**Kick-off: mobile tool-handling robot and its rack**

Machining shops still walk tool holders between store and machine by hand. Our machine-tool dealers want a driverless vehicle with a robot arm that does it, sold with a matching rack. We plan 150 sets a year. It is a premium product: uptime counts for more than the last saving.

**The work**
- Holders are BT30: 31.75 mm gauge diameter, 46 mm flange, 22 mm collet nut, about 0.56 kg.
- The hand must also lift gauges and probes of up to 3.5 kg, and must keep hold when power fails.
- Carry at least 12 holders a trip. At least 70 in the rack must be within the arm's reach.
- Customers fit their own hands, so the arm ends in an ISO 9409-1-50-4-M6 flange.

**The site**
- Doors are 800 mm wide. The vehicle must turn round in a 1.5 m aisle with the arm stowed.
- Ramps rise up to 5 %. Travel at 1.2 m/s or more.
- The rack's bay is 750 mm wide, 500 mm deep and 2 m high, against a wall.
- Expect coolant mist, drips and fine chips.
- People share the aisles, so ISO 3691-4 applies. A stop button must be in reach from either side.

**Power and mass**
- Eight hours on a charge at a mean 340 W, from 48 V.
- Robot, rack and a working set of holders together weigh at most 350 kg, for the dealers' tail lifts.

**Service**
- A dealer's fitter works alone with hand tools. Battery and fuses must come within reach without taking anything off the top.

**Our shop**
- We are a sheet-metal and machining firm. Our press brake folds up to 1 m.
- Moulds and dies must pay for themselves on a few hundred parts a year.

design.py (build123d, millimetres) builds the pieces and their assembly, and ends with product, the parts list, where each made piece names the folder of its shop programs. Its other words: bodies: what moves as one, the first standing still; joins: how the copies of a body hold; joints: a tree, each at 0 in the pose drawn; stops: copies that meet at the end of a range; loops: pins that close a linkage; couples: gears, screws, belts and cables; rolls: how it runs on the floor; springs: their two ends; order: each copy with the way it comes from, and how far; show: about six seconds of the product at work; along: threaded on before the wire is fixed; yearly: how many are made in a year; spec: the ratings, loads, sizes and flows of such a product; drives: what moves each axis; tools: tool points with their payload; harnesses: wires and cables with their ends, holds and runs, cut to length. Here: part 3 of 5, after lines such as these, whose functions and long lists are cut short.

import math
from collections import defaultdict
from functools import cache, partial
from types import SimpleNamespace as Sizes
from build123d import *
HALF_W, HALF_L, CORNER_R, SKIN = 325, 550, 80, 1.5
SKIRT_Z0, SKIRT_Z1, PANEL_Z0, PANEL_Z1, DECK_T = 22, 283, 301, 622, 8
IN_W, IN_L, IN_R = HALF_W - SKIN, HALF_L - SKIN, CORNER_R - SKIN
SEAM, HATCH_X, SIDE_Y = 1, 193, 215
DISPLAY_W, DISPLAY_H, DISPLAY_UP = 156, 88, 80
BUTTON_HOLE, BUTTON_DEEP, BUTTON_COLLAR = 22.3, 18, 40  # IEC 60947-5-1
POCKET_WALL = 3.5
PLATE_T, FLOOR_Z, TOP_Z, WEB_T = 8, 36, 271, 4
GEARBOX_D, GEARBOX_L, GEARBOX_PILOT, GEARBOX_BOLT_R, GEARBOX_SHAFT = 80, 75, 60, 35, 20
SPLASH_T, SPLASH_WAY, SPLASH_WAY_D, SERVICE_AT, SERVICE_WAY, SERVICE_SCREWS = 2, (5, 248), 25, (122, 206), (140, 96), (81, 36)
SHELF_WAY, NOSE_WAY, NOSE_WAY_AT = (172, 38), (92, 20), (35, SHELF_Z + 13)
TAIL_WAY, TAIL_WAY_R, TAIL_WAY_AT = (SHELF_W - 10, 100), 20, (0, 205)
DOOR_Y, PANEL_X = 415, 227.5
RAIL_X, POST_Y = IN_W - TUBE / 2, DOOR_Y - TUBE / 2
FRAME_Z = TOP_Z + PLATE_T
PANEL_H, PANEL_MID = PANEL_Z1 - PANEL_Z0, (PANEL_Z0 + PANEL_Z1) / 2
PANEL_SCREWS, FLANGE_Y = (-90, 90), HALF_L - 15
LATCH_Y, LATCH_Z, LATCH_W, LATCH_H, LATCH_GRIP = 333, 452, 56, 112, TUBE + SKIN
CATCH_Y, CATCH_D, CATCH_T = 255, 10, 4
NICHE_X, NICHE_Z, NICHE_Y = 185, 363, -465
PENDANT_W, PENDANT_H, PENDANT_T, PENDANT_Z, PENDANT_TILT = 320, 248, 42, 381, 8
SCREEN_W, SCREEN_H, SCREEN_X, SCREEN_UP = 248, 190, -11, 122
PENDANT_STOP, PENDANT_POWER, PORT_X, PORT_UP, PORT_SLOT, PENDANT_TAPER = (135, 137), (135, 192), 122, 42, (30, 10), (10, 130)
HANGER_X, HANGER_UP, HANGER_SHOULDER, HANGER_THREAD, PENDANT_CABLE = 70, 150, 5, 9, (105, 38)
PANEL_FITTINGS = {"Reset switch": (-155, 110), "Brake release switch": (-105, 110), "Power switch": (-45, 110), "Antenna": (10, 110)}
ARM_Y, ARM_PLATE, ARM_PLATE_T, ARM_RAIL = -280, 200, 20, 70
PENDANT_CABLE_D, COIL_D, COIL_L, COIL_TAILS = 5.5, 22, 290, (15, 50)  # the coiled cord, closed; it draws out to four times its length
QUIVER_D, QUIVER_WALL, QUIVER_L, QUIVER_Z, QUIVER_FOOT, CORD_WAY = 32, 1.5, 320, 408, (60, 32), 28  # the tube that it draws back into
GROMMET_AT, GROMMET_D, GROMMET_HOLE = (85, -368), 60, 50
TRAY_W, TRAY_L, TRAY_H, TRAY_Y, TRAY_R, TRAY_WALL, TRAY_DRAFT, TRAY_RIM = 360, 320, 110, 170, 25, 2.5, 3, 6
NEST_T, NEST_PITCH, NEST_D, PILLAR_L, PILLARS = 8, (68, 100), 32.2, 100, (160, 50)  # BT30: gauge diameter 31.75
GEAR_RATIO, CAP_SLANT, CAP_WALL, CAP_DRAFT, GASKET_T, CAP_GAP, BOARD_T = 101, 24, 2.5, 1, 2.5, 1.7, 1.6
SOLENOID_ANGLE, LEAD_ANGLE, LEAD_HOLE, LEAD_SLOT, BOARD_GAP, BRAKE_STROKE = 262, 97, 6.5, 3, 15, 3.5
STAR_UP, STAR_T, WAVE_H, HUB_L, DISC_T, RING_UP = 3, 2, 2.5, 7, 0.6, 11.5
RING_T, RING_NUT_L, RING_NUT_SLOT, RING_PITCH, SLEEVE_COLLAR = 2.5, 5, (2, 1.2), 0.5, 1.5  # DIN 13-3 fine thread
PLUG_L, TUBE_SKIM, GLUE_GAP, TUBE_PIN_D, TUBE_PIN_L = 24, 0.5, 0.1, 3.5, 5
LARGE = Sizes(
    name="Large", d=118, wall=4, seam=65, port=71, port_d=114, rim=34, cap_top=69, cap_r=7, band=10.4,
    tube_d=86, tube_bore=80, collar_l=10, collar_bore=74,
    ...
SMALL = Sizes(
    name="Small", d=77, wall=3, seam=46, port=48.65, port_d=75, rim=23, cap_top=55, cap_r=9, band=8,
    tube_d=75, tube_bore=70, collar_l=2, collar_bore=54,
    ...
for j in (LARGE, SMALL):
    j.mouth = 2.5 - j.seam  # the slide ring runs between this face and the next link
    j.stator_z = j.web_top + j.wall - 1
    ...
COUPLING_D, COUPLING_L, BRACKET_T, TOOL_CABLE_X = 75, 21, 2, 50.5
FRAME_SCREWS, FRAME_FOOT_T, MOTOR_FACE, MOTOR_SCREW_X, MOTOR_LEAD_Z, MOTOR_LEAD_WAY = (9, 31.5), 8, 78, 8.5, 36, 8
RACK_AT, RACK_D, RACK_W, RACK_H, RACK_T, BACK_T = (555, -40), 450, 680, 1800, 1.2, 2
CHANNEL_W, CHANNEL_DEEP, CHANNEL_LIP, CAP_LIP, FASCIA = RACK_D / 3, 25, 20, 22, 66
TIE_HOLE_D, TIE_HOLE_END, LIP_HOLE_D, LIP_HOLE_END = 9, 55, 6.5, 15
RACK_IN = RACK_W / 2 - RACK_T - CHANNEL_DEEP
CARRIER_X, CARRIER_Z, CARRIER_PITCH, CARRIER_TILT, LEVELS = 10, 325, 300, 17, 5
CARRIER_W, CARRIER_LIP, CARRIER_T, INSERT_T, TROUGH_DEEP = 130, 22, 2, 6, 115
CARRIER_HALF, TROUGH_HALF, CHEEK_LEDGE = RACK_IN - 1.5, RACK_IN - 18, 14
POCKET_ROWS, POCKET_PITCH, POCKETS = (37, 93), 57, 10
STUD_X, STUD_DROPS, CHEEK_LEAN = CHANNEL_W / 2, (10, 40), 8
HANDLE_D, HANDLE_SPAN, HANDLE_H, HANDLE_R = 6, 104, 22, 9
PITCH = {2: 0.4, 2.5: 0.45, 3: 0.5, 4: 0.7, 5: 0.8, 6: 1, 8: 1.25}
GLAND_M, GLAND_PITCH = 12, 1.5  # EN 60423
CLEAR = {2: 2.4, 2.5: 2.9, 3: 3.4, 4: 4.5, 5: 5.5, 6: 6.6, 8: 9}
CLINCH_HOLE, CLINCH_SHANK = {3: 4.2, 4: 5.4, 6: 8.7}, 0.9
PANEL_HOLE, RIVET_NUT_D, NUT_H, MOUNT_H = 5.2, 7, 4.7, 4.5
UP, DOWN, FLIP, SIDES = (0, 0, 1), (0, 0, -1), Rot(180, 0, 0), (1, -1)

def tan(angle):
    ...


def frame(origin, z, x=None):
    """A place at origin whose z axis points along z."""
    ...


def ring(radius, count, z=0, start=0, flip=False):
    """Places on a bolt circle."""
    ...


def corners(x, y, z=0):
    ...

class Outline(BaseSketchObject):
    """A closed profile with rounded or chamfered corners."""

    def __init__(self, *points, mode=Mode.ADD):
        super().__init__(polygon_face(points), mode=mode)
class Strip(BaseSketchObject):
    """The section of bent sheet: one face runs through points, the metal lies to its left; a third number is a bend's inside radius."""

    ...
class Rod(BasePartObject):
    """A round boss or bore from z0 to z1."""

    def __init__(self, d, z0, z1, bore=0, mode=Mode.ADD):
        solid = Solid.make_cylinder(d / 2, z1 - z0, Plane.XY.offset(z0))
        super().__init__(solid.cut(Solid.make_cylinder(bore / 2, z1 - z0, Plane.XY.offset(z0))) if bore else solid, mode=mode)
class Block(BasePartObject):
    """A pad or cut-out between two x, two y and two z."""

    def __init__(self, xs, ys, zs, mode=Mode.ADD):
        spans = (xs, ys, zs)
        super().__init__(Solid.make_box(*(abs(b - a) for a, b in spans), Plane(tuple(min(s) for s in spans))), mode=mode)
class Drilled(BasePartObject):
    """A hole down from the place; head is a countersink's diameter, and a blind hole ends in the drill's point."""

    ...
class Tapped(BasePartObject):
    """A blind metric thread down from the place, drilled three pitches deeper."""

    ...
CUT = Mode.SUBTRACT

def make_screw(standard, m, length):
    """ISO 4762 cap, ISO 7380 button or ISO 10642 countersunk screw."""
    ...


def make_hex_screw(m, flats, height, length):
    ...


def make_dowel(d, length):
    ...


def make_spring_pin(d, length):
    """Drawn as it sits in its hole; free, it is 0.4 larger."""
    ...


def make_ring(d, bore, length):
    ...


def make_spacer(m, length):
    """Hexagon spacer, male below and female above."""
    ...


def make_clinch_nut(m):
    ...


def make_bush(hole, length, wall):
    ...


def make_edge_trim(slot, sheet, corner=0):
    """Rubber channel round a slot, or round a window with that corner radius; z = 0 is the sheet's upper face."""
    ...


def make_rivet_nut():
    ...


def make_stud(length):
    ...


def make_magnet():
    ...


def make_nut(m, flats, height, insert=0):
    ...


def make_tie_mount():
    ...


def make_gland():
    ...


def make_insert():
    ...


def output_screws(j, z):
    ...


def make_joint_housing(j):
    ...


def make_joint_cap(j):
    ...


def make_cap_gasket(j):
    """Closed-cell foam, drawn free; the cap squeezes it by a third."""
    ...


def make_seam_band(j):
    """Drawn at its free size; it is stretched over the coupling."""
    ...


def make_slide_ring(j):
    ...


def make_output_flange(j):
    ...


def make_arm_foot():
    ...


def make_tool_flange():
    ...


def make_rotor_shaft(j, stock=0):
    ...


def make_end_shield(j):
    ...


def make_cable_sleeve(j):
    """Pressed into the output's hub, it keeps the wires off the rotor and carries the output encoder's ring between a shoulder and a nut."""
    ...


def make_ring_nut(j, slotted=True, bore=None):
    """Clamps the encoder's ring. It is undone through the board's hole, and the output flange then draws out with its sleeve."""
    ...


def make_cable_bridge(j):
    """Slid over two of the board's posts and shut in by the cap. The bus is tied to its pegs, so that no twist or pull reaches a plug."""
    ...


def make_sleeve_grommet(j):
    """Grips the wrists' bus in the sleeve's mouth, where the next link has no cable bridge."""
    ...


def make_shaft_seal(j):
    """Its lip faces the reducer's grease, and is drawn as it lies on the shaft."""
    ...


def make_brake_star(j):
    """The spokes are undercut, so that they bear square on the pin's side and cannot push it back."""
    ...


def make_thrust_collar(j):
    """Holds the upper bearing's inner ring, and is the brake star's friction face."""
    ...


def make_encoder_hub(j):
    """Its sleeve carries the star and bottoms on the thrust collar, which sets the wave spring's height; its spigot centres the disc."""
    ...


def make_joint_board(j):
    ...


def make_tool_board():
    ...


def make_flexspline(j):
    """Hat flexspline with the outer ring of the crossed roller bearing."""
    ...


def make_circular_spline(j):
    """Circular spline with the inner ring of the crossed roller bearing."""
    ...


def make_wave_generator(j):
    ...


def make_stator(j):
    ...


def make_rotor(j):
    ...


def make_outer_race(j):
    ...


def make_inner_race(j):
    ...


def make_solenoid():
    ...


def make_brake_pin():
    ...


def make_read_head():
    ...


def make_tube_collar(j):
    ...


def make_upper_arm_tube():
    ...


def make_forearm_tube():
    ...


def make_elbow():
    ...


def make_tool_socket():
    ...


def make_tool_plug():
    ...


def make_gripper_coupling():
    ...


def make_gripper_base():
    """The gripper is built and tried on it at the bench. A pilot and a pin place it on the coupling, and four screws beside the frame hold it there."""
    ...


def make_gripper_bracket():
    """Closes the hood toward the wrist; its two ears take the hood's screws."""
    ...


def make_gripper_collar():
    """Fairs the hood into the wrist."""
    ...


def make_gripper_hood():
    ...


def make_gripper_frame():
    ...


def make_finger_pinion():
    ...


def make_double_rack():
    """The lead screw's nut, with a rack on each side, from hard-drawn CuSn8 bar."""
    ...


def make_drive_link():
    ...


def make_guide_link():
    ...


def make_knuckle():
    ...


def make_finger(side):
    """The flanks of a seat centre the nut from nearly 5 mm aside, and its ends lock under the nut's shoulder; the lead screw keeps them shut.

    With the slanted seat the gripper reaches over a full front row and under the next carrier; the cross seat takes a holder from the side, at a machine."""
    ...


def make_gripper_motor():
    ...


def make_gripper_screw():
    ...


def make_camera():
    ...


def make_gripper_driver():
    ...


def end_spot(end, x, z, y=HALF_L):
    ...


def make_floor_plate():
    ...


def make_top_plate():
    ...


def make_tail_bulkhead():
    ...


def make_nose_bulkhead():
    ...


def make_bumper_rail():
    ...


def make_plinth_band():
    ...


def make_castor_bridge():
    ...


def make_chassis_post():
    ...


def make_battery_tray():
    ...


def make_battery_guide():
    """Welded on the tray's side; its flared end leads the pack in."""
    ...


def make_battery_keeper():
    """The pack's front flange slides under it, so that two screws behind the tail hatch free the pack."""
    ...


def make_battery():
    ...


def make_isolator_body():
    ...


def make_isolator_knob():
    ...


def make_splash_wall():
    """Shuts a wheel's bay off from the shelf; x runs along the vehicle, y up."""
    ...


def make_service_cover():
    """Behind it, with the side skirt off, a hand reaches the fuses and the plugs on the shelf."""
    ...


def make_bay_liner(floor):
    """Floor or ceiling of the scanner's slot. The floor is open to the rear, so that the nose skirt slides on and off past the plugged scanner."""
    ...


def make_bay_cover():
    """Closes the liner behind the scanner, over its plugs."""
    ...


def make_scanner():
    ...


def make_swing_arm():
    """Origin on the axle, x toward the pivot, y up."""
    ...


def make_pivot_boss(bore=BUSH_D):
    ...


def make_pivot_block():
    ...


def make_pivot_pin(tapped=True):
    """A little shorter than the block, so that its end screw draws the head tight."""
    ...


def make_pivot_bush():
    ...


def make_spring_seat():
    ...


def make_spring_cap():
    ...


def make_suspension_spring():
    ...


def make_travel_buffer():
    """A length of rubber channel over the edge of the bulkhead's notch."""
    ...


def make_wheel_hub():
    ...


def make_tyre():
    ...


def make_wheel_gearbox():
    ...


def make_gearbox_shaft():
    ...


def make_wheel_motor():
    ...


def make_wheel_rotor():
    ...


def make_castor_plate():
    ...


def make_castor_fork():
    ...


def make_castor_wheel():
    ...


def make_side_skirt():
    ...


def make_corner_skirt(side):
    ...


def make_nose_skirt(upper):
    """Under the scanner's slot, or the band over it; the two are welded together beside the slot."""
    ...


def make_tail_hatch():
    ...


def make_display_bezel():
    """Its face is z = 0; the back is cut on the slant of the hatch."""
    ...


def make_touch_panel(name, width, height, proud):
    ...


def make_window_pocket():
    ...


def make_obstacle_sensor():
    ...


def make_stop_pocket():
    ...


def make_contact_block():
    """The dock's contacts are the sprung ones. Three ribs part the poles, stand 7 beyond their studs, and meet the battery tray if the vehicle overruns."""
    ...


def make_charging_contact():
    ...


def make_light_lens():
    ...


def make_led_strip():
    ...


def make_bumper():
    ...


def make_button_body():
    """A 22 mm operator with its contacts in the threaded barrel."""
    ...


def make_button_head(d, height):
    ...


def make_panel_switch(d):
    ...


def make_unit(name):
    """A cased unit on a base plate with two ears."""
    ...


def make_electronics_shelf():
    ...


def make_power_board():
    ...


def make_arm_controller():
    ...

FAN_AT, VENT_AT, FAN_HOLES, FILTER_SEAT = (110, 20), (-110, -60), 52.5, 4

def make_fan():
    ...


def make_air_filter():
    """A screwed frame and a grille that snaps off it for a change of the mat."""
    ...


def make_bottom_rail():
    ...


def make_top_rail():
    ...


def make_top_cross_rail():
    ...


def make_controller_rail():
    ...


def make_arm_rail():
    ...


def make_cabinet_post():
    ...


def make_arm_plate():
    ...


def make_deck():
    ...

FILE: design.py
def make_grommet(d, hole, wall, bore=0):
    with BuildPart() as grommet:
        with BuildSketch(Plane.XZ):
            Outline((bore / 2, 2), (d / 2, 2, 1.2), (d / 2, 0), (hole / 2, 0), (hole / 2, -wall), (hole / 2 + 0.7, -wall), (hole / 2 - 0.5, -wall - 3), (bore / 2, -wall - 3))
        revolve(axis=Axis.Z)
    return grommet.part


def make_deck_plug():
    """Grips in the deck's hole and ends above the arm plate, which lies under part of it."""
    rim, grip = GROMMET_D / 2, GROMMET_HOLE / 2 + 0.3
    with BuildPart() as plug:
        with BuildSketch(Plane.XZ):
            Outline((0, 2), (rim, 2, 1.2), (rim, 0), (grip, 0), (grip, 1 - DECK_T, -1), (0, 1 - DECK_T))
        revolve(axis=Axis.Z)
    return plug.part


CORNER_NUTS = [spot for z in PANEL_SCREWS for spot in (frame((RAIL_X, DOOR_Y + SKIN, z), (0, 1, 0)), frame((PANEL_X + SKIN, FLANGE_Y, z), (1, 0, 0)))]


def make_corner_panel():
    with BuildPart() as panel:
        with BuildSketch():
            Strip(SKIN, (RAIL_X - 10, DOOR_Y), (HALF_W, DOOR_Y), (HALF_W, HALF_L, IN_R), (PANEL_X, HALF_L), (PANEL_X, FLANGE_Y - 9))
        extrude(amount=PANEL_H / 2, both=True)
        with Locations(*CORNER_NUTS):
            Drilled(CLINCH_HOLE[4], SKIN)
    return panel.part


def end_panel_screws():
    return [frame((s * (PANEL_X - SKIN), z, FLANGE_Y - HALF_L), (-s, 0, 0)) for s in SIDES for z in PANEL_SCREWS]


def make_end_panel(niche):
    """Its face is z = 0, with y up. The tail's panel has the pendant's niche; the nose's has vents and switches."""
    with BuildPart() as panel:
        with BuildSketch(Plane.XZ):
            back = FLANGE_Y - 9 - HALF_L
            Strip(SKIN, (PANEL_X, back), (PANEL_X, 0), (-PANEL_X, 0), (-PANEL_X, back))
        extrude(amount=PANEL_H / 2, both=True)
        with Locations(*end_panel_screws()):
            Drilled(PANEL_HOLE, SKIN)
        if niche:
            Block((-NICHE_X, NICHE_X), (NICHE_Z - PANEL_MID, PANEL_H), (-SKIN, 0), mode=CUT)
        else:
            with BuildSketch():
                with Locations(FAN_AT, VENT_AT), GridLocations(0, 10, 1, 9):
                    SlotOverall(90, 5)
                for at, d in ((FAN_AT, CLEAR[4]), (VENT_AT, CLINCH_HOLE[4])):
                    with Locations(at), Locations(*corners(FAN_HOLES, FAN_HOLES)):
                        Circle(d / 2)
                with Locations(*PANEL_FITTINGS.values()):
                    Circle(BUTTON_HOLE / 2)
            extrude(amount=-SKIN, mode=CUT)
    return panel.part


QUIVER_BORE, QUIVER_END = QUIVER_D - 2 * QUIVER_WALL, NICHE_Y + SKIN + QUIVER_L
QUIVER = frame((PENDANT_CABLE[0], QUIVER_END, QUIVER_Z), (0, -1, 0), UP)
COIL = QUIVER * Pos((COIL_D - QUIVER_BORE) / 2, 0, 20)
COIL_TAIL = COIL * Pos((COIL_D - PENDANT_CABLE_D) / 2, 0)
GLAND = frame((PENDANT_CABLE[0], QUIVER_END + WEB_T, COIL_TAIL.position.Z), (0, 1, 0))
CRADLE_SCREWS = [(s * 50, NICHE_Y - 14) for s in SIDES]
PENDANT = Pos(0, 4 - HALF_L, PENDANT_Z) * Rot(90 - PENDANT_TILT, 0, 0)


def make_niche_wall():
    with BuildPart() as wall:
        with BuildSketch():
            Strip(SKIN, (-NICHE_X, -IN_L), (-NICHE_X, NICHE_Y), (NICHE_X, NICHE_Y), (NICHE_X, -IN_L))
        extrude(amount=PANEL_Z1 - NICHE_Z)
        with Locations(Pos(0, 0, -NICHE_Z) * QUIVER * Pos(0, 0, QUIVER_L + SKIN)):
            Drilled(CORD_WAY, SKIN)
    return wall.part


def make_cord_tube():
    return make_ring(QUIVER_D, QUIVER_BORE, QUIVER_L - 1)


def quiver_screws(z):
    return [Pos(PENDANT_CABLE[0] + s * (QUIVER_FOOT[0] / 2 - 9), QUIVER_END + QUIVER_FOOT[1] - 10, z) for s in SIDES]


def make_cord_stand():
    """Shuts the far end of the cord's tube, and takes the pull of the pendant in hand to the top plate."""
    with BuildPart() as stand:
        with BuildSketch(Plane.YZ.offset(PENDANT_CABLE[0])):
            Strip(WEB_T, (QUIVER_END, QUIVER_Z + QUIVER_D / 2 + 8), (QUIVER_END, FRAME_Z), (QUIVER_END + QUIVER_FOOT[1], FRAME_Z))
        extrude(amount=QUIVER_FOOT[0] / 2, both=True)
        with Locations(*quiver_screws(FRAME_Z + WEB_T)):
            Drilled(CLEAR[5] + 0.3, WEB_T)
        with Locations(GLAND):
            Drilled(GLAND_M, WEB_T)
    return stand.part


def make_coiled_cord():
    with BuildPart() as cord:
        Rod(COIL_D, 0, COIL_L, bore=COIL_D - 2 * PENDANT_CABLE_D)
        with Locations(((COIL_D - PENDANT_CABLE_D) / 2, 0)):
            Rod(PENDANT_CABLE_D - 0.02, -COIL_TAILS[1], COIL_L + COIL_TAILS[0])
    return cord.part


def make_niche_floor():
    with BuildPart() as floor:
        with BuildSketch():
            Outline((-NICHE_X - 5, -IN_L), (NICHE_X + 5, -IN_L), (NICHE_X + 5, NICHE_Y + 5, 3), (-NICHE_X - 5, NICHE_Y + 5, 3))
            with Locations(*CRADLE_SCREWS):
                Circle(PANEL_HOLE / 2, mode=CUT)
        extrude(amount=-2)
    return floor.part


def make_pendant_cradle():
    top = (PENDANT * Pos(0, HANGER_UP + 12, -PENDANT_T)).position
    heel = top.Y - (top.Z - NICHE_Z) * tan(PENDANT_TILT)
    with BuildPart() as cradle:
        with BuildSketch(Plane.YZ):
            Strip(2, (top.Y, top.Z), (heel, NICHE_Z), (NICHE_Y - 4, NICHE_Z))
        extrude(amount=HANGER_X + 20, both=True)
        with BuildSketch(Plane(PENDANT * Pos(0, HANGER_UP + 10.2, -PENDANT_T))):
            with Locations((HANGER_X, 0), (-HANGER_X, 0)):
                SlotCenterToCenter(20, 8.4, rotation=90)
        extrude(amount=-2, mode=CUT)
        with Locations(*[(x, y, NICHE_Z + 2) for x, y in CRADLE_SCREWS]):
            Drilled(CLINCH_HOLE[4], 2)
    return cradle.part


def make_pendant_ledge():
    with BuildPart() as ledge:
        with BuildSketch():
            Outline((-HANGER_X - 15, 0), (HANGER_X + 15, 0), (HANGER_X + 15, PENDANT_T - 6, 4), (-HANGER_X - 15, PENDANT_T - 6, 4))
        extrude(amount=2)
    return ledge.part


PENDANT_SCREWS = [(s * x, y) for s in SIDES for x, y in ((138, 8), (146, PENDANT_H - 8))]
PENDANT_LEAN = math.degrees(math.atan2(*PENDANT_TAPER))
PENDANT_PORTS = [end_spot(1, PORT_X, -16, PENDANT_H), Pos(PENDANT_W / 2 - PENDANT_TAPER[0], 0) * Rot(0, 0, -PENDANT_LEAN) * frame((0, PORT_UP, -16), (1, 0, 0), (0, 1, 0))]


def pendant_outline(inset=0):
    half = [(PENDANT_W / 2 - PENDANT_TAPER[0] - inset, inset, 12 - inset), (PENDANT_W / 2 - inset, PENDANT_TAPER[1], 400), (PENDANT_W / 2 - inset, PENDANT_H - inset, 12 - inset)]
    return [*half, *[(-x, y, r) for x, y, r in half[::-1]]]


def make_pendant_shell():
    with BuildPart() as shell:
        with BuildSketch():
            Outline(*pendant_outline())
        extrude(amount=3 - PENDANT_T)
        fillet(shell.edges().group_by(Axis.Z)[-1], 4)
        with BuildSketch(Plane.XY.offset(-POCKET_WALL)):
            half = [(PENDANT_W / 2 - 14, 15, 9), (PENDANT_W / 2 - 5, PENDANT_TAPER[1], 400), (PENDANT_W / 2 - 5, PENDANT_H - 15, 9)]
            Outline(*half, *[(-x, y, r) for x, y, r in half[::-1]])
        extrude(amount=-PENDANT_T, mode=CUT)
        with BuildSketch():
            with Locations((SCREEN_X, SCREEN_UP)):
                RectangleRounded(SCREEN_W + 2, SCREEN_H + 2, 3.5)
            for at, d in ((PENDANT_STOP, BUTTON_HOLE), (PENDANT_POWER, 16.2)):
                with Locations(at):
                    Circle(d / 2)
        extrude(amount=-POCKET_WALL, mode=CUT)
        with Locations(*[Pos(x, y, 3 - PENDANT_T) * FLIP for x, y in PENDANT_SCREWS]):
            Tapped(4, 11)
        for port, deep in zip(PENDANT_PORTS, (16, 7)):
            with BuildSketch(Plane(port)):
                SlotOverall(*PORT_SLOT)
            extrude(amount=-deep, mode=CUT)
    return shell.part


def make_port_cover():
    """Stops a service opening in the pendant's edge."""
    with BuildPart() as cover:
        for grow, height in ((8, 2), (0.2, -5)):
            with BuildSketch():
                SlotOverall(PORT_SLOT[0] + grow, PORT_SLOT[1] + grow)
            extrude(amount=height)
    return cover.part

def make_pendant_back():
    with BuildPart() as back:
        with BuildSketch():
            Outline(*pendant_outline())
            with Locations(*PENDANT_SCREWS):
                Circle(PANEL_HOLE / 2, mode=CUT)
            with Locations((HANGER_X, HANGER_UP), (-HANGER_X, HANGER_UP)):
                Circle(CLINCH_HOLE[6] / 2, mode=CUT)
            with Locations(PENDANT_CABLE):
                Circle(10, mode=CUT)
        extrude(amount=3)
    return back.part


def make_hanger_stud():
    """DIN 923. Its shoulder passes into the pendant's back and seats on the clinch nut's shank."""
    top = HANGER_SHOULDER + 3.1
    with BuildPart() as stud:
        Rod(6, -HANGER_THREAD, 0)
        Rod(8, 0, HANGER_SHOULDER)
        Rod(13, HANGER_SHOULDER, top)
        Block((-0.8, 0.8), (-7, 7), (top - 1.5, top), mode=CUT)
    return stud.part


def make_side_door():
    """Its face is z = 0, with y up from the floor."""
    half = DOOR_Y - 1.5
    with BuildPart() as door:
        with BuildSketch():
            Outline((-half, PANEL_Z0, 2), (half, PANEL_Z0, 2), (half, PANEL_Z1 - SEAM, 2), (-half, PANEL_Z1 - SEAM, 2))
            with Locations((LATCH_Y, LATCH_Z), (-LATCH_Y, LATCH_Z)):
                RectangleRounded(LATCH_W - 9.8, LATCH_H - 9.8, 3, mode=CUT)
        extrude(amount=-SKIN)
    return door.part


def make_door_rail():
    with BuildPart() as rail:  # stiffens the door and sets it between the frame's rails
        with BuildSketch(Plane.YZ):
            Strip(SKIN, (22, 0), (0, 0), (0, -20))
        extrude(amount=180, both=True)
    return rail.part


def make_latch_body():
    with BuildPart() as body:
        with BuildSketch():
            RectangleRounded(LATCH_W, LATCH_H, 6)
        extrude(amount=2.5)
        with BuildSketch():
            RectangleRounded(LATCH_W - 10, LATCH_H - 10, 3)
        extrude(amount=0.1 - LATCH_GRIP)
        Block((4.4 - LATCH_W / 2, LATCH_W / 2 - 4.4), (-20, 20), (-SKIN - 2, -SKIN))
        with BuildSketch(Plane.XY.offset(2.5)):
            RectangleRounded(LATCH_W - 14, LATCH_H - 26, 4)
        extrude(amount=-20, mode=CUT)
        Rod(10.06, -40, 0, mode=CUT)
        with Locations(*[(0, s * (LATCH_H / 2 - 6.5), 2.5) for s in SIDES]):  # the heads of its own two screws
            Rod(6, 0, 1.2)
            Block((-3, 3), (-0.4, 0.4), (0.4, 1.2), mode=CUT)
    return body.part


def make_latch_handle():
    with BuildPart() as handle:
        Block((-4, 4), (-19, 19), (-17.4, -1))
        Rod(10, -LATCH_GRIP, -10)
        Block((-3.5, 3.5), (-3.5, 3.5), (-LATCH_GRIP - 2.8, -LATCH_GRIP))
        Rod(5, -LATCH_GRIP - 3, 8 - LATCH_GRIP, mode=CUT)
    return handle.part


def make_latch_cam():
    with BuildPart() as cam:
        with BuildSketch():
            reach = POST_Y - LATCH_Y - 3
            Outline((-9, -9, 6), (reach, -9, 6), (reach, 9, 6), (-9, 9, 6))
            Rectangle(7.1, 7.1, mode=CUT)
        extrude(amount=-3)
    return cam.part


def tray_body(inset):
    """The tray's drafted outside, or with inset its inside."""
    grow = (TRAY_H - inset) * tan(TRAY_DRAFT)
    with BuildPart() as body:
        for z, more in ((inset, -inset), (TRAY_H, grow - inset)):
            with BuildSketch(Plane.XY.offset(z)):
                RectangleRounded(TRAY_W + 2 * more, TRAY_L + 2 * more, TRAY_R + more)
        loft(ruled=True)
        fillet(body.edges().group_by(Axis.Z)[0], 8 - inset)
    return body.part


def make_tray():
    outside, inside = tray_body(0), tray_body(TRAY_WALL)
    rim = TRAY_H * tan(TRAY_DRAFT) + TRAY_RIM
    with BuildPart() as tray:
        add(outside)
        with BuildSketch(Plane.XY.offset(TRAY_H)):
            RectangleRounded(TRAY_W + 2 * rim, TRAY_L + 2 * rim, TRAY_R + rim)
        extrude(amount=-TRAY_WALL)
        add(inside, mode=CUT)
        with Locations(*corners(*PILLARS, TRAY_WALL)):
            Drilled(7.5, TRAY_WALL)
    return tray.part


NESTS = [(column * NEST_PITCH[0], row * NEST_PITCH[1]) for row in (1, 0, -1) for column in range(-2, 3)]


def make_nest_plate():
    with BuildPart() as plate:
        with BuildSketch():
            RectangleRounded(TRAY_W - 2, TRAY_L - 2, TRAY_R)
            with Locations(*NESTS):
                Circle(NEST_D / 2, mode=CUT)
            with Locations(*corners(*PILLARS)):
                Circle(3.75, mode=CUT)
        extrude(amount=NEST_T)
    return plate.part


def make_tool_holder(length):
    """BT30 collet chuck with pull stud; z = 0 is the underside of its flange."""
    with BuildPart() as holder:
        with BuildSketch(Plane.XZ):
            Outline((0, -73), (5.5, -73), (5.5, -68), (3.5, -66), (3.5, -55), (8.8, -50.4), (15.875, -2), (15.875, 0), (23, 0), (23, 7), (19, 10), (19, 13), (23, 16),
                    (23, 20), (10, 22), (9, length - 18), (11, length - 18), (11, length, -4), (3, length), (3, length - 15), (0, length - 15))
        revolve(axis=Axis.Z)
        with Locations(*ring(16.3, 2)):  # drive slots, JIS B 6339
            Block((0, 7), (-8.05, 8.05), (0, 17), mode=CUT)
    return holder.part


# ======================================================================== Rack
STUD_LEVELS = [CARRIER_Z + k * CARRIER_PITCH - drop for k in range(LEVELS) for drop in STUD_DROPS]
RACK_POCKETS = [(x, (POCKETS / 2 - 0.5 - k) * POCKET_PITCH) for k in range(POCKETS) for x in POCKET_ROWS]
SLOPE = Rot(0, -CARRIER_TILT, 0)
INSERT_SCREWS = [(CARRIER_W / 2, s * 2 * POCKET_PITCH) for s in SIDES]


def make_rack_channel(post=False):
    """A lipped channel, open toward +y; three make a side. The front one is the post, with its row of holes and the carriers' studs."""
    half = CHANNEL_W / 2
    with BuildPart() as channel:
        with BuildSketch():
            Strip(RACK_T, (CHANNEL_LIP - half, CHANNEL_DEEP), (-half, CHANNEL_DEEP), (-half, 0), (half, 0), (half, CHANNEL_DEEP), (half - CHANNEL_LIP, CHANNEL_DEEP))
        extrude(amount=RACK_H / 2 - 2 * RACK_T, both=True)
        with Locations(*[frame((0, 0, s * (RACK_H / 2 - TIE_HOLE_END)), (0, -1, 0)) for s in SIDES]):
            Drilled(TIE_HOLE_D, RACK_T)
        if post:
            with BuildSketch(Plane.YZ.offset(-half)):
                with Locations((CHANNEL_DEEP / 2, 0)), GridLocations(0, 25, 1, 67):
                    Circle(3.25)
            extrude(amount=RACK_T, mode=CUT)
            with Locations(*[frame((0, 0, z - RACK_H / 2), (0, -1, 0)) for z in STUD_LEVELS]):
                Drilled(5, RACK_T)
    return channel.part


def make_rack_cap():
    with BuildPart() as cap:
        with BuildSketch(Plane.YZ):
            Strip(RACK_T, (-RACK_W / 2, CAP_LIP), (-RACK_W / 2, 0), (RACK_W / 2, 0), (RACK_W / 2, CAP_LIP))
        extrude(amount=RACK_D / 2, both=True)
    return cap.part


def make_rack_shelf():
    """The plinth, and under the top cap the fascia."""
    half = RACK_D / 2
    with BuildPart() as shelf:
        with BuildSketch(Plane.XZ):
            Strip(RACK_T, (half, -FASCIA), (half, 0), (-half, 0), (-half, -FASCIA))
        extrude(amount=RACK_IN, both=True)
    return shelf.part


def make_rack_back():
    with BuildPart() as back:
        with BuildSketch():
            RectangleRounded(RACK_W - 8, RACK_H - 6, 2)
            with GridLocations(290, 300, 2, 5):  # lightening: half of the sheet
                RectangleRounded(250, 244, 20, mode=CUT)
            with Locations(*corners(RACK_IN - 40, RACK_H / 2 - 2 * FASCIA)):  # for M10 wall anchors
                Circle(5.5, mode=CUT)
        extrude(amount=BACK_T)
    return back.part


def make_carrier():
    with BuildPart() as carrier:
        with BuildSketch(Plane.XZ):
            Strip(CARRIER_T, (CARRIER_W, -CARRIER_LIP), (CARRIER_W, 0), (0, 0), (0, -CARRIER_LIP))
        extrude(amount=CARRIER_HALF, both=True)
        with BuildSketch():
            with Locations(*RACK_POCKETS):
                Circle(17.5)
            with Locations(*INSERT_SCREWS):
                Circle(CLINCH_HOLE[4] / 2)
        extrude(amount=-CARRIER_T, mode=CUT)
        with Locations(*[frame((0, s * (CARRIER_HALF - LIP_HOLE_END), 8 - CARRIER_LIP), (-1, 0, 0)) for s in SIDES]):
            Drilled(LIP_HOLE_D, CARRIER_T)
    return carrier.part


def make_carrier_trough():
    """One wall of the trough under a carrier, with half of its floor; coolant drains between the two."""
    with BuildPart() as trough:
        with BuildSketch(Plane.XZ):
            Strip(RACK_T, (2, -TROUGH_DEEP), (CARRIER_W / 2 - 30, -TROUGH_DEEP), (CARRIER_W / 2 - 15, -CARRIER_T - 0.15))
        extrude(amount=TROUGH_HALF, both=True)
    return trough.part


def make_carrier_cheek(side):
    """Bolted on the post's studs; the carrier lies on its top flange and hooks behind it."""
    front, back, top, low = 6, CARRIER_W - CARRIER_T, -4 * CARRIER_T, -TROUGH_DEEP - 8
    with BuildPart() as cheek:
        with BuildSketch(Plane(Rot(0, -CHEEK_LEAN, 0) * Pos(0, 0, -26))):
            Strip(CARRIER_T, (16, 0), (0, 0), (0, -22))
        extrude(amount=-95)
        with BuildSketch(Plane.XZ):
            Outline((front - top * tan(CHEEK_LEAN), top, 2), (front - low * tan(CHEEK_LEAN), low), (CARRIER_W - 22, low, 5), (back, -CARRIER_LIP, 5), (back, top, 3))
        extrude(amount=CARRIER_T)
        with BuildSketch(Plane.YZ.offset(2 * front)):
            Strip(CARRIER_T, (0, 2 * top), (0, -CARRIER_T), (-CHEEK_LEDGE, -CARRIER_T))
        extrude(amount=back - 3 * front)
        with BuildSketch(Plane.XZ.offset(2.5 * CARRIER_T)):  # a stop across the ledge, for the carrier's rear lip
            Strip(CARRIER_T, (back - 0.3, 4 - CARRIER_LIP), (back - 0.3, -CARRIER_T), (back - 2 * front, -CARRIER_T))
        extrude(amount=CHEEK_LEDGE - 2.5 * CARRIER_T)
        with Locations(*[SLOPE.inverse() * frame((STUD_X - CARRIER_X, 0, -drop), (0, 1, 0)) for drop in STUD_DROPS]):
            Drilled(CLEAR[5] + 0.3, CARRIER_T)
        if side < 0:
            mirror(about=Plane.XZ, mode=Mode.REPLACE)
    return cheek.part


def make_carrier_handle():
    with BuildPart() as handle:
        with BuildLine(Plane.XZ):
            FilletPolyline((0, 0), (0, HANDLE_H), (HANDLE_SPAN, HANDLE_H), (HANDLE_SPAN, 0), radius=HANDLE_R)
        with BuildSketch():
            Circle(HANDLE_D / 2)
        sweep()
    return handle.part


def make_carrier_insert():
    with BuildPart() as insert:
        with BuildSketch():
            with Locations((CARRIER_W / 2, 0)):
                RectangleRounded(CARRIER_W - 12, POCKETS * POCKET_PITCH + 10, 5)
            with Locations(*RACK_POCKETS):
                Circle(NEST_D / 2, mode=CUT)
            with Locations(*INSERT_SCREWS):
                Circle(PANEL_HOLE / 2, mode=CUT)
        extrude(amount=INSERT_T)
    return insert.part


# ======================================================================== Bill of pieces
WHITE, CHASSIS, RACK_GREY, DARK = "#f1f2f3 paint", "#37393c paint", "#a9abad paint", "#5a5c5f paint"
JOINT_GREY, TUBE_GREY, CAP_BLUE, NEST_BLUE, BLACK = "#808285 paint", "#aaacaf anodised aluminium", "#72d0ee", "#1666b8 plastic", "#1b1b1d"
ALU, S235, DC01, ALU_SHEET, POM = "aluminium 6061-T6", "mild steel S235", "steel DC01", "aluminium 5052-H32", "acetal (POM)"
PIECES, MAKERS = {}, {}


def made(name, material, finish, maker, *sizes, **words):
    PIECES[name] = {"folder": name.lower().replace(" ", "_"), "material": material, "finish": finish, **words}
    MAKERS[name] = (maker, sizes)


def bought(name, trade_name, maker, *sizes, **words):
    PIECES[name] = {"bought": trade_name, **words}
    MAKERS[name] = (maker, sizes)


def thread(at, m, depth, male=False, pitch=None):
    return {"male": male, "d": m, "pitch": pitch or PITCH[m], "from": xyz(at), "to": xyz(at, (0, 0, -depth))}


def xyz(at, point=(0, 0, 0)):
    return [round(v, 4) for v in (at * Pos(*point)).position]


def way(at, direction=UP):
    return [round(v, 6) for v in (at * Pos(*direction)).position - at.position]


made("Floor plate", S235, CHASSIS, make_floor_plate)
made("Top plate", S235, CHASSIS, make_top_plate)
made("Tail bulkhead", S235, CHASSIS, make_tail_bulkhead)
made("Nose bulkhead", S235, CHASSIS, make_nose_bulkhead)
made("Bumper rail", S235, CHASSIS, make_bumper_rail)
made("Plinth band", S235, CHASSIS, make_plinth_band)
made("Castor bridge", S235, CHASSIS, make_castor_bridge)
made("Chassis post", S235, CHASSIS, make_chassis_post)
made("Battery tray", S235, CHASSIS, make_battery_tray)
made("Battery guide", S235, CHASSIS, make_battery_guide)
made("Battery keeper", S235, CHASSIS, make_battery_keeper)
made("Electronics shelf", S235, CHASSIS, make_electronics_shelf)
made("Splash wall", S235, CHASSIS, make_splash_wall)
made("Service cover", DC01, CHASSIS, make_service_cover)
made("Bay liner", DC01, WHITE, make_bay_liner, True)
made("Bay ceiling", DC01, WHITE, make_bay_liner, False)
made("Bay cover", DC01, WHITE, make_bay_cover)
made("Swing arm", S235, "zinc steel", make_swing_arm)
made("Pivot boss", S235, "zinc steel", make_pivot_boss)
made("Pivot block", ALU, "aluminium", make_pivot_block)
made("Pivot pin", "alloy steel 42CrMo4", "steel", make_pivot_pin)
made("Pivot bush", "phosphor bronze", "bronze", make_pivot_bush)
made("Spring seat", ALU, "aluminium", make_spring_seat)
made("Spring cap", ALU, "aluminium", make_spring_cap)
made("Suspension spring", "spring steel", "blackened steel", make_suspension_spring)
made("Travel buffer", "rubber NR", "black rubber", make_travel_buffer)
made("Wheel hub", ALU, "aluminium", make_wheel_hub)
made("Tyre", "TPU", "#2a2a2c plastic", make_tyre)
made("Side skirt", DC01, WHITE, make_side_skirt)
made("Right corner skirt", DC01, WHITE, make_corner_skirt, 1)
made("Left corner skirt", DC01, WHITE, make_corner_skirt, -1)
made("Nose skirt", DC01, WHITE, make_nose_skirt, False)
made("Nose band", DC01, WHITE, make_nose_skirt, True)
made("Tail hatch", DC01, WHITE, make_tail_hatch)
made("Display bezel", "PETG", "#f1f2f3 plastic", make_display_bezel)
made("Window pocket", "PA12", "#b9bbbd plastic", make_window_pocket)
made("Stop pocket", "PA12", "#77797c plastic", make_stop_pocket)
made("Contact block", "PA12", BLACK + " plastic", make_contact_block)
made("Charging contact", "copper", "#4a4a4c metal", make_charging_contact)
made("Light lens", "acrylic", "#19e6f0 plastic", make_light_lens)
made("Power board", "FR4", "green", make_power_board)
made("Bottom rail", S235, CHASSIS, make_bottom_rail)
made("Top rail", S235, CHASSIS, make_top_rail)
made("Top cross rail", S235, CHASSIS, make_top_cross_rail)
made("Controller rail", S235, CHASSIS, make_controller_rail)
made("Arm rail", S235, CHASSIS, make_arm_rail)
made("Cabinet post", S235, CHASSIS, make_cabinet_post)
made("Arm plate", ALU, "aluminium", make_arm_plate)
made("Deck", ALU, "#a4a6a9 paint", make_deck)
made("Corner panel", DC01, WHITE, make_corner_panel)
made("Tail panel", DC01, WHITE, make_end_panel, True)
made("Nose panel", DC01, WHITE, make_end_panel, False)
made("Niche wall", DC01, WHITE, make_niche_wall)
made("Niche floor", DC01, WHITE, make_niche_floor)
made("Cord tube", S235, CHASSIS, make_cord_tube)
made("Cord stand", S235, CHASSIS, make_cord_stand)
made("Pendant cradle", DC01, DARK, make_pendant_cradle)
made("Pendant ledge", DC01, DARK, make_pendant_ledge)
made("Pendant shell", "ABS", "#c9ccd0 plastic", make_pendant_shell)
made("Pendant back", ALU_SHEET, "#c9ccd0 paint", make_pendant_back)
made("Side door", DC01, WHITE, make_side_door)
made("Door rail", DC01, WHITE, make_door_rail)
made("Latch cam", S235, "zinc steel", make_latch_cam)
made("Tray", "ABS", "#48494b plastic", make_tray)
made("Nest plate", POM, NEST_BLUE, make_nest_plate)
made("Arm foot", ALU, "aluminium", make_arm_foot)
made("Upper arm tube", ALU, TUBE_GREY, make_upper_arm_tube)
made("Forearm tube", ALU, TUBE_GREY, make_forearm_tube)
made("Elbow", "aluminium A356", CAP_BLUE + " paint", make_elbow)
made("Tool flange", ALU, "aluminium", make_tool_flange)
made("Tool board", "FR4", "green", make_tool_board)
for j, size, grams in ((LARGE, 25, (560, 580, 160, 400, 130)), (SMALL, 14, (150, 130, 40, 75, 25))):
    made(f"{j.name} joint housing", "aluminium A356", JOINT_GREY, make_joint_housing, j)
    made(f"{j.name} joint cap", "ABS", CAP_BLUE + " plastic", make_joint_cap, j)
    made(f"{j.name} cap gasket", "foam", "grey rubber", make_cap_gasket, j)
    made(f"{j.name} seam band", "rubber EPDM", "black rubber", make_seam_band, j)
    made(f"{j.name} slide ring", POM, BLACK + " plastic", make_slide_ring, j)
    made(f"{j.name} output flange", "aluminium 7075-T6", "aluminium", make_output_flange, j)
    made(f"{j.name} rotor shaft", "alloy steel 42CrMo4", "steel", make_rotor_shaft, j)
    made(f"{j.name} end shield", ALU, "aluminium", make_end_shield, j)
    made(f"{j.name} cable sleeve", ALU, "aluminium", make_cable_sleeve, j, threads=[thread(Pos(0, 0, j.sleeve_top), j.nut_m, RING_NUT_L - 1, True, RING_PITCH)])
    made(f"{j.name} ring nut", "brass C360", "brass", make_ring_nut, j, threads=[thread(Pos(0, 0, RING_NUT_L), j.nut_m, RING_NUT_L - 1, pitch=RING_PITCH)])
    made(f"{j.name} cable bridge", "PA12", "white plastic", make_cable_bridge, j)
    made(f"{j.name} brake star", "spring steel", "steel", make_brake_star, j)
    made(f"{j.name} thrust collar", "alloy steel 42CrMo4", "steel", make_thrust_collar, j)
    made(f"{j.name} encoder hub", "alloy steel 42CrMo4", "steel", make_encoder_hub, j)
    made(f"{j.name} joint board", "FR4", "green", make_joint_board, j)
    made(f"{j.name} tube collar", ALU, "aluminium", make_tube_collar, j)
    gear = f"strain wave reducer size {size}, hat type, {GEAR_RATIO}:1, with sealed crossed roller bearing"
    motor = f"frameless brushless servo motor {j.stator_d} x {j.stator_l}, 48 V"
    steel = {"material": "steel", "finish": "steel"}
    bought(f"{j.name} flexspline", gear, make_flexspline, j, grams=grams[0], **steel)
    bought(f"{j.name} circular spline", gear, make_circular_spline, j, grams=grams[1], **steel, threads=[thread(at, j.m, 3 * j.m) for at in output_screws(j, j.gear_face)])
    bought(f"{j.name} wave generator", gear, make_wave_generator, j, grams=grams[2], **steel)
    bought(f"{j.name} stator", motor, make_stator, j, grams=grams[3], material="steel", finish="copper")
    bought(f"{j.name} rotor", motor, make_rotor, j, grams=grams[4], **steel)
    bought(f"{j.name} bearing outer ring", f"BEARING {j.bearing_no}", make_outer_race, j)  # 2RS: the lower one shuts the reducer's grease off from the motor
    bought(f"{j.name} bearing inner ring", f"BEARING {j.bearing_no}", make_inner_race, j)
    bought(f"{j.name} brake wave spring", "nested wave spring {} x {}, free height 4.5, {} N at 2.5".format(*j.wave), make_ring, *j.wave[:2], WAVE_H,
           grams=j.wave[2] // 80, material="spring steel", finish="blackened steel")
    bought(f"{j.name} encoder disc", f"reflective optical encoder disc {j.disc_d} mm", make_ring, j.disc_d, j.disc_bore, DISC_T, grams=3, **steel)
    bought(f"{j.name} encoder magnet ring", f"absolute encoder magnet ring {j.ring_d} mm", make_ring, j.ring_d, j.ring_bore, RING_T, grams=4, material="steel", finish="blackened steel")
    bought(f"{j.name} shaft seal", "radial lip seal {} x {} x {}, NBR".format(*j.seal), make_shaft_seal, j, grams=j.seal[2] - 2, material="rubber NBR", finish="black rubber")
    bought(f"{j.name} sleeve grommet", f"slit strain relief grommet for a bore of {j.sleeve_bore} and a 2 mm cable", make_sleeve_grommet, j,
           grams=round(j.sleeve_bore ** 2 / 120, 1), material="rubber EPDM", finish="black rubber")
made("Gripper coupling", ALU, BLACK + " anodised aluminium", make_gripper_coupling)
made("Gripper base", ALU, BLACK + " anodised aluminium", make_gripper_base)
made("Gripper bracket", ALU_SHEET, BLACK + " anodised aluminium", make_gripper_bracket)
made("Gripper frame", ALU, BLACK + " anodised aluminium", make_gripper_frame)
made("Gripper collar", "PA12", "#242426 plastic", make_gripper_collar)
made("Gripper hood", "PA12", "#242426 plastic", make_gripper_hood)
made("Finger pinion", "alloy steel 42CrMo4", "steel", make_finger_pinion)
made("Double rack", "phosphor bronze", "bronze", make_double_rack)
made("Drive link", "aluminium 7075-T6", "#b4b6b9 anodised aluminium", make_drive_link)
made("Guide link", ALU, "#7c7e80 anodised aluminium", make_guide_link)
made("Knuckle", ALU, "#7c7e80 anodised aluminium", make_knuckle)
made("Finger", "aluminium 7075-T6", BLACK + " anodised aluminium", make_finger, 1)
made("Opposite finger", "aluminium 7075-T6", BLACK + " anodised aluminium", make_finger, -1)
made("Rack post", DC01, RACK_GREY, make_rack_channel, True)
made("Rack channel", DC01, RACK_GREY, make_rack_channel)
made("Rack cap", DC01, RACK_GREY, make_rack_cap)
made("Rack shelf", DC01, RACK_GREY, make_rack_shelf)
made("Rack back", DC01, RACK_GREY, make_rack_back)
made("Carrier", DC01, DARK, make_carrier)
made("Carrier trough", DC01, DARK, make_carrier_trough)
made("Far carrier cheek", DC01, DARK, make_carrier_cheek, 1)
made("Near carrier cheek", DC01, DARK, make_carrier_cheek, -1)
made("Carrier handle", S235, DARK, make_carrier_handle)
made("Carrier insert", POM, NEST_BLUE, make_carrier_insert)

ZINC, CASED = {"material": "steel", "finish": "zinc steel"}, {"material": "aluminium", "finish": "#2c2e31 paint"}
PLASTIC = {"material": "PA6", "finish": BLACK + " plastic"}
CASTOR = "swivel castor 75 mm, polyurethane, 150 kg"
SERVO = "servo motor 48 V 400 W, 1.27 N m, 3500 rpm, with encoder, a second and separate sine-cosine safety encoder, brake and planetary gearbox 20:1 for 1000 N across its shaft"
SOLENOID, STOP = "spring-applied locking solenoid with a hardened 5 mm pin in a steel guide, 12 V 1 W", "emergency stop button 22 mm, two NC contacts, twist release, with socket"
BARREL = {d: [thread(Pos(), d, BUTTON_DEEP, male=True, pitch=1)] for d in (16, 22)}
LATCH = "flush quarter-turn latch with detent"
bought("Castor plate", CASTOR, make_castor_plate, grams=300, **ZINC)
bought("Castor fork", CASTOR, make_castor_fork, grams=330, **ZINC)
bought("Castor wheel", CASTOR, make_castor_wheel, grams=300, material="TPU", finish="#2a2a2c plastic")
bought("Wheel gearbox", SERVO, make_wheel_gearbox, grams=2200, **ZINC, threads=[thread(at, 6, 12) for at in ring(GEARBOX_BOLT_R, 4, 0, 45)])
bought("Gearbox shaft", SERVO, make_gearbox_shaft, grams=230, **ZINC, threads=[thread(Pos(0, 0, 43), 6, 16)])
bought("Wheel motor", SERVO, make_wheel_motor, grams=1300, **CASED)
bought("Wheel motor rotor", SERVO, make_wheel_rotor, grams=600, **ZINC)
bought("Hub washer", "washer DIN 440, 6.6 x 28 x 3", make_ring, 28, 6.6, 3, grams=13, **ZINC)
bought("Battery", "NMC lithium-ion battery pack 48 V 80 Ah with BMS protection, thermistor, 30 A fuse and a switched 20 A charging port", make_battery, grams=28000, material="steel", finish="#23405f paint")
ISOLATOR = "rotary battery isolator 60 V DC 63 A, with detents and a lockable knob"
bought("Isolator body", ISOLATOR, make_isolator_body, grams=150, material="PA6", finish="#d9b514 plastic")
bought("Isolator knob", ISOLATOR, make_isolator_knob, grams=25, material="PA6", finish="#e02412 plastic")
bought("Laser scanner", "safety laser scanner 270 degrees, 24 V 4 W, with levelling foot", make_scanner, grams=900, **CASED)
bought("Obstacle sensor", "time-of-flight obstacle sensor 24 V 1 W, RS-485, with socket", make_obstacle_sensor, grams=35, material="PC", finish="#8d9093 plastic")
bought("Display", "7 inch touch display, 24 V 5 W", make_touch_panel, "Display", DISPLAY_W, DISPLAY_H, 2, grams=450, material="PC", finish="#232833 plastic")
bought("Pendant screen", "12 inch touch display with controller, 12 V 10 W", make_touch_panel, "Pendant screen", SCREEN_W, SCREEN_H, 2, grams=650, material="PC", finish="#a9c6dc plastic")
bought("LED strip", "potted flexible LED strip 24 V 3 W", make_led_strip, grams=35, material="PVC", finish="white plastic")
bought("Bumper", "safety switch edge 33 x 32, formed to the body, 8k2, with socket", make_bumper, grams=850, material="rubber EPDM", finish="#2b2b2d rubber")
bought("Stop button body", STOP, make_button_body, grams=15, material="PA6", finish="#d9b514 plastic", threads=BARREL[22])
bought("Stop button head", STOP, make_button_head, 36, 13, grams=12, material="PA6", finish="#e02412 plastic")
bought("Pendant power switch", "piezo switch 16 mm with leads", make_panel_switch, 16, grams=15, material="steel", finish="stainless steel", threads=BARREL[16])
for name in list(PANEL_FITTINGS)[:3]:
    bought(name, "piezo switch 22 mm with leads", make_panel_switch, 22, grams=25, material="steel", finish="stainless steel", threads=BARREL[22])
bought("Antenna", "flush WLAN antenna 22 mm with coaxial lead", make_panel_switch, 22, grams=15, **PLASTIC, threads=BARREL[22])
for d in BARREL:
    bought(f"Panel nut M{d}", f"panel nut M{d} x 1", make_nut, d, d + 3, 3, grams=d // 7, **ZINC, threads=[thread(Pos(0, 0, 3), d, 3, pitch=1)])
bought("Wheel drive", "two-axis servo drive 48 V 2 x 15 A, 30 A peak, with precharge, safe torque off, encoder outputs and a separate 24 V input for logic and brakes",
       make_unit, "Wheel drive", grams=800, **CASED)
bought("Contactor", "DC contactor 50 A, coil 24 V 2 W with suppressor", make_unit, "Contactor", grams=190, **PLASTIC)
bought("Safety controller", "safety controller 24 V 5 W, two channels, with a speed monitor that compares two encoders an axis, and delayed outputs", make_unit, "Safety controller", grams=450, material="PC", finish="#d9b514 plastic")
bought("Navigation computer", "fanless navigation computer with IMU and WLAN, 24 V 25 W", make_unit, "Navigation computer", grams=900, **CASED)
bought("Arm controller", "arm controller 48 V DC with safety board and an electronic 10 A slow fuse for the arm, 475 x 423 x 268", make_arm_controller, grams=15000, material="steel", finish="#b4b6b8 paint")
bought("Fan", "fan 120 mm 24 V 3 W", make_fan, grams=150, **PLASTIC, threads=[thread(at, 4, 25) for at in corners(FAN_HOLES, FAN_HOLES)])
bought("Air filter", "fan filter 120 mm with a 45 ppi foam mat", make_air_filter, grams=45, material="ABS", finish="#f1f2f3 plastic")
bought("Coiled cord", "screened coiled cord 8 x 0.14, PUR, 290 closed and 1200 drawn out, with straight tails", make_coiled_cord, grams=130, material="TPU", finish=BLACK + " plastic")
bought("Cord gland", f"GLAND M{GLAND_M}", make_gland)
bought("Latch body", LATCH, make_latch_body, grams=70, material="PA6", finish="#d5d7d9 plastic")
bought("Latch handle", LATCH, make_latch_handle, grams=40, material="zinc", finish="#55575a paint", threads=[thread(Pos(0, 0, -LATCH_GRIP - 2.8) * FLIP, 5, 10.8)])
bought("Door magnet", f"MAGNET {CATCH_D}x{CATCH_T}", make_magnet)
RUBBER = {"material": "rubber EPDM", "finish": "grey rubber"}
bought("Deck plug", f"push-in blanking plug {GROMMET_HOLE} mm", make_deck_plug, grams=20, **RUBBER)
bought("Niche bush", "flanged nylon bush 28 x 8 with rounded edges", make_bush, CORD_WAY, 8, 1, grams=1, **PLASTIC)
bought("Splash wall grommet", "membrane grommet 25 x 2", make_grommet, SPLASH_WAY_D + 6, SPLASH_WAY_D, SPLASH_T, 12, grams=4, **RUBBER)
bought("Pendant grommet", "strain relief grommet 20 x 3 for 5.5 mm cable", make_grommet, 26, 20, 3, 5.4, grams=3, **RUBBER)
bought("Port cover", "oblong blanking plug 30 x 10", make_port_cover, grams=3, material="rubber EPDM", finish="black rubber")
bought("Gripper grommet", "split cable grommet 11 x 2", make_grommet, 15, 11, BRACKET_T, 7, grams=1, **RUBBER)
bought("Lead bush", "flanged nylon bush 6.5 x 8", make_bush, LEAD_HOLE, 8, 0.5, grams=0.1, **PLASTIC)
bought("Bumper lead bush", "flanged nylon bush 12 x 4", make_bush, 12, WEB_T, 1, grams=0.3, **PLASTIC)
bought("Arm lead bush", "flanged nylon bush 40 x 20", make_bush, 40, ARM_PLATE_T, 2, grams=6, **PLASTIC)
bought("Shelf edge trim", "rubber edge trim for 2 mm sheet, cut to length and joined to a ring", make_edge_trim, SHELF_WAY, 2, grams=5, **RUBBER)
bought("Bulkhead edge trim", "rubber edge trim for 4 mm sheet, cut to length and joined to a ring", make_edge_trim, NOSE_WAY, WEB_T, grams=4, **RUBBER)
bought("Tail edge trim", "rubber edge trim for 4 mm sheet, cut to the window's length and joined to a ring", make_edge_trim, TAIL_WAY, WEB_T, TAIL_WAY_R, grams=13, **RUBBER)
bought("Hanger stud", f"shoulder screw 8 x {HANGER_SHOULDER}, M6, DIN 923", make_hanger_stud, grams=6, **ZINC, threads=[thread(Pos(), 6, HANGER_THREAD, male=True)])
bought("Tube pin", f"slotted spring pin {TUBE_PIN_D} x {TUBE_PIN_L}, ISO 8752", make_spring_pin, TUBE_PIN_D, TUBE_PIN_L, grams=0.2, material="spring steel", finish="steel")
bought("Brake solenoid", SOLENOID, make_solenoid, grams=9, **ZINC)
bought("Brake pin", SOLENOID, make_brake_pin, grams=2.5, **ZINC)
bought("Motor encoder head", "optical encoder read head 3.3 V, solder pins", make_read_head, grams=1, **PLASTIC)
bought("Output encoder head", "magnetic absolute encoder read head 3.3 V, SSI, solder pins", make_read_head, grams=1, **PLASTIC)
bought("Tool socket", "M8 panel socket, 8 pins", make_tool_socket, grams=6, **ZINC, threads=[thread(Pos(), 8, 7, male=True, pitch=1), thread(Pos(0, 0, 8), 8, 6, male=True, pitch=1)])

bought("Tool plug", "M8 angled plug, 8 pins", make_tool_plug, grams=8, **PLASTIC, threads=[thread(Pos(0, 0, 2) * FLIP, 8, 6.5, pitch=1)])
GRIP_MOTOR = "brushless gear motor 24 mm, 24 V 20 W, 62:1, 0.8 N m, 200 rpm, with Hall sensors, thrust bearing and M6 lead screw"
bought("Gripper motor", GRIP_MOTOR, make_gripper_motor, grams=130, **ZINC, threads=[thread(at, 3, 6.5) for at in ring(MOTOR_SCREW_X, 2)])
bought("Gripper lead screw", GRIP_MOTOR, make_gripper_screw, grams=10, **ZINC, threads=[thread(Pos(0, 0, 34), 6, 28, male=True)])
bought("Camera", "smart camera 29 mm with lens, 12 V 3 W, trigger and measured position by CAN", make_camera, grams=190, material="aluminium", finish="#636567 paint")
bought("Gripper driver", "miniature servo drive 24 V 2 A, CAN in and through, 12 V auxiliary output", make_gripper_driver, grams=25, **CASED)
bought("Tool holder", "BT30 collet chuck with pull stud", make_tool_holder, 76, grams=560, material="steel", finish="chrome", prop=True)
bought("Short tool holder", "BT30 short collet chuck with pull stud", make_tool_holder, 54, grams=500, material="steel", finish="chrome", prop=True)
for m in CLINCH_HOLE:
    bought(f"Clinch nut M{m}", f"CLINCH M{m}", make_clinch_nut, m)
bought("Rivet nut", "countersunk blind rivet nut M5", make_rivet_nut, grams=2, **ZINC, threads=[thread(Pos(), 5, 11)])
bought("Nest washer", "washer ISO 7093, 6.4 x 18 x 1.6", make_ring, 18, 6.4, 1.6, grams=3, **ZINC)
bought("Carrier stud", "STUD M5x10", make_stud, 10, finish=RACK_GREY)
bought("Contact stud", "STUD M5x20", make_stud, 20)
bought("Nut M5", "ISO4032 M5", make_nut, 5, 8, NUT_H)
bought("Pocket stud", "STUD M5x16", make_stud, 16, finish=WHITE)
bought("Washer M5", "ISO7089 M5", make_ring, 10, 5.3, 1)
bought("Lock nut M5", "ISO7040 M5", make_nut, 5, 8, NUT_H, 1.5)
bought("Spring cap screw", "ISO4017 M6x60", make_hex_screw, 6, 10, 4, 60)
bought("Tie mount", "self-adhesive cable tie mount 19 x 19", make_tie_mount, grams=1, material="PA6", finish="white plastic")
bought("Bezel insert", "INSERT M3x4", make_insert)


def spacer(m, length):
    name = f"Spacer M{m}x{length}"
    bought(name, f"hexagon spacer M{m} x {length}, male and female", make_spacer, m, length, grams=round(m * m * length / 60, 1), **ZINC,
           threads=[thread(Pos(), m, 1.5 * m + 1, male=True), thread(Pos(0, 0, length), m, 2.5 * m)])
    return name


def dowel(d, length):
    bought(f"Dowel {d}x{length}", f"ISO2338 {d}x{length}", make_dowel, d, length)
    return f"Dowel {d}x{length}"


# ======================================================================== Where each copy goes, in the order of assembly
PLACES, BODIES = defaultdict(list), defaultdict(list, base=[])
JOINS, JOINTS, COUPLES, DRIVES, STOPS, SPRINGS, WHEELS = [], [], [], [], [], [], []
SCREW_KINDS = {"Cap": "ISO4762", "Button": "ISO7380", "White button": "ISO7380", "Bright button": "ISO7380", "Countersunk": "ISO10642"}
SCREW_FINISHES = {"White button": {"finish": WHITE}, "Bright button": {"finish": "zinc steel"}, "Countersunk": {"finish": "zinc steel"}}


class Bench:
    """A sub-assembly: places copies in its own frame and notes the steps."""

    def __init__(self, name, at=Pos(), body="base", within=None):
        self.name, self.at, self.body, self.steps = name, at, body, within.steps if within else []

    def add(self, piece, at=Pos(), body=None, **joins):
        PLACES[piece].append(self.at * at)
        copy = f"{piece}-{len(PLACES[piece])}"
        BODIES[body or self.body].append(copy)
        for how, others in joins.items():
            JOINS.extend([copy, other, how] for other in ([others] if isinstance(others, str) else others))
        return copy

    def step(self, copies, side=UP, travel=60):
        self.steps.append({"put": list(copies), "from": way(self.at, side), "travel": travel})

    def round_corner(self, *moves):
        """The last step's way out goes on by these moves, in the product's frame."""
        last = self.steps[-1]
        side, travel = last.pop("from"), last.pop("travel")
        last["path"] = [[round(v * travel, 4) for v in side], *map(list, moves)]

    def put(self, piece, at=Pos(), side=UP, travel=60, body=None, **joins):
        """One copy, or one at each place of a list, brought in from that side."""
        copies = [self.add(piece, spot, body, **joins) for spot in (at if isinstance(at, list) else [at])]
        self.step(copies, side, travel)
        return copies if isinstance(at, list) else copies[0]

    def drive_in(self, piece, spots, travel, body=None, **joins):
        """Fasteners, each along its own axis."""
        by_way = defaultdict(list)
        for spot in spots:
            by_way[tuple(way(spot))].append(spot)
        return [copy for side, some in by_way.items() for copy in self.put(piece, some, side, travel, body, **joins)]

    def screws(self, kind, m, length, spots, body=None, sunk=0, locked=True):
        """The vehicle shakes, so a screw that goes into metal has a locking patch."""
        name = f"{kind} screw M{m}x{length}" + " with nylon patch" * locked
        bought(name, f"{SCREW_KINDS[kind]} M{m}x{length}", make_screw, SCREW_KINDS[kind], m, length, **SCREW_FINISHES.get(kind, {}))
        return self.drive_in(name, spots, length + 1 + sunk, body)

    def put_with_nuts(self, piece, at, nuts, side=UP, travel=60, **joins):
        """A sheet whose clinch nuts are pressed in first. nuts: for each thread, their places on the piece."""
        press = Bench(f"{piece.lower()} {len(PLACES[piece]) + 1} with nuts", self.at * at, self.body)
        sheet = press.put(piece, **joins)
        for m, spots in nuts.items():
            press.drive_in(f"Clinch nut M{m}", spots, 8, press=sheet)
        self.fit(press, side, travel)
        return sheet

    def fit(self, other, side=UP, travel=100):
        self.steps.append({"group": other.name, "steps": other.steps})
        self.step(["@" + other.name], side, travel)


def joint(name, kind, on, moves, at, axis=UP, **words):
    JOINTS.append({"name": name, "type": kind, "on": on, "moves": moves, "at": xyz(at), "axis": way(at, axis), **words})


def stop_button(bench, name, at):
    body = bench.add("Stop button body", at)
    head = bench.add("Stop button head", at, name)
    bench.step([body, head], way(at), 40)
    bench.drive_in("Panel nut M22", [at * Pos(0, 0, -POCKET_WALL) * FLIP], 45)
    joint(name, "slide", "base", name, bench.at * at, DOWN, range=[0, 4], holds_by=[body, head])
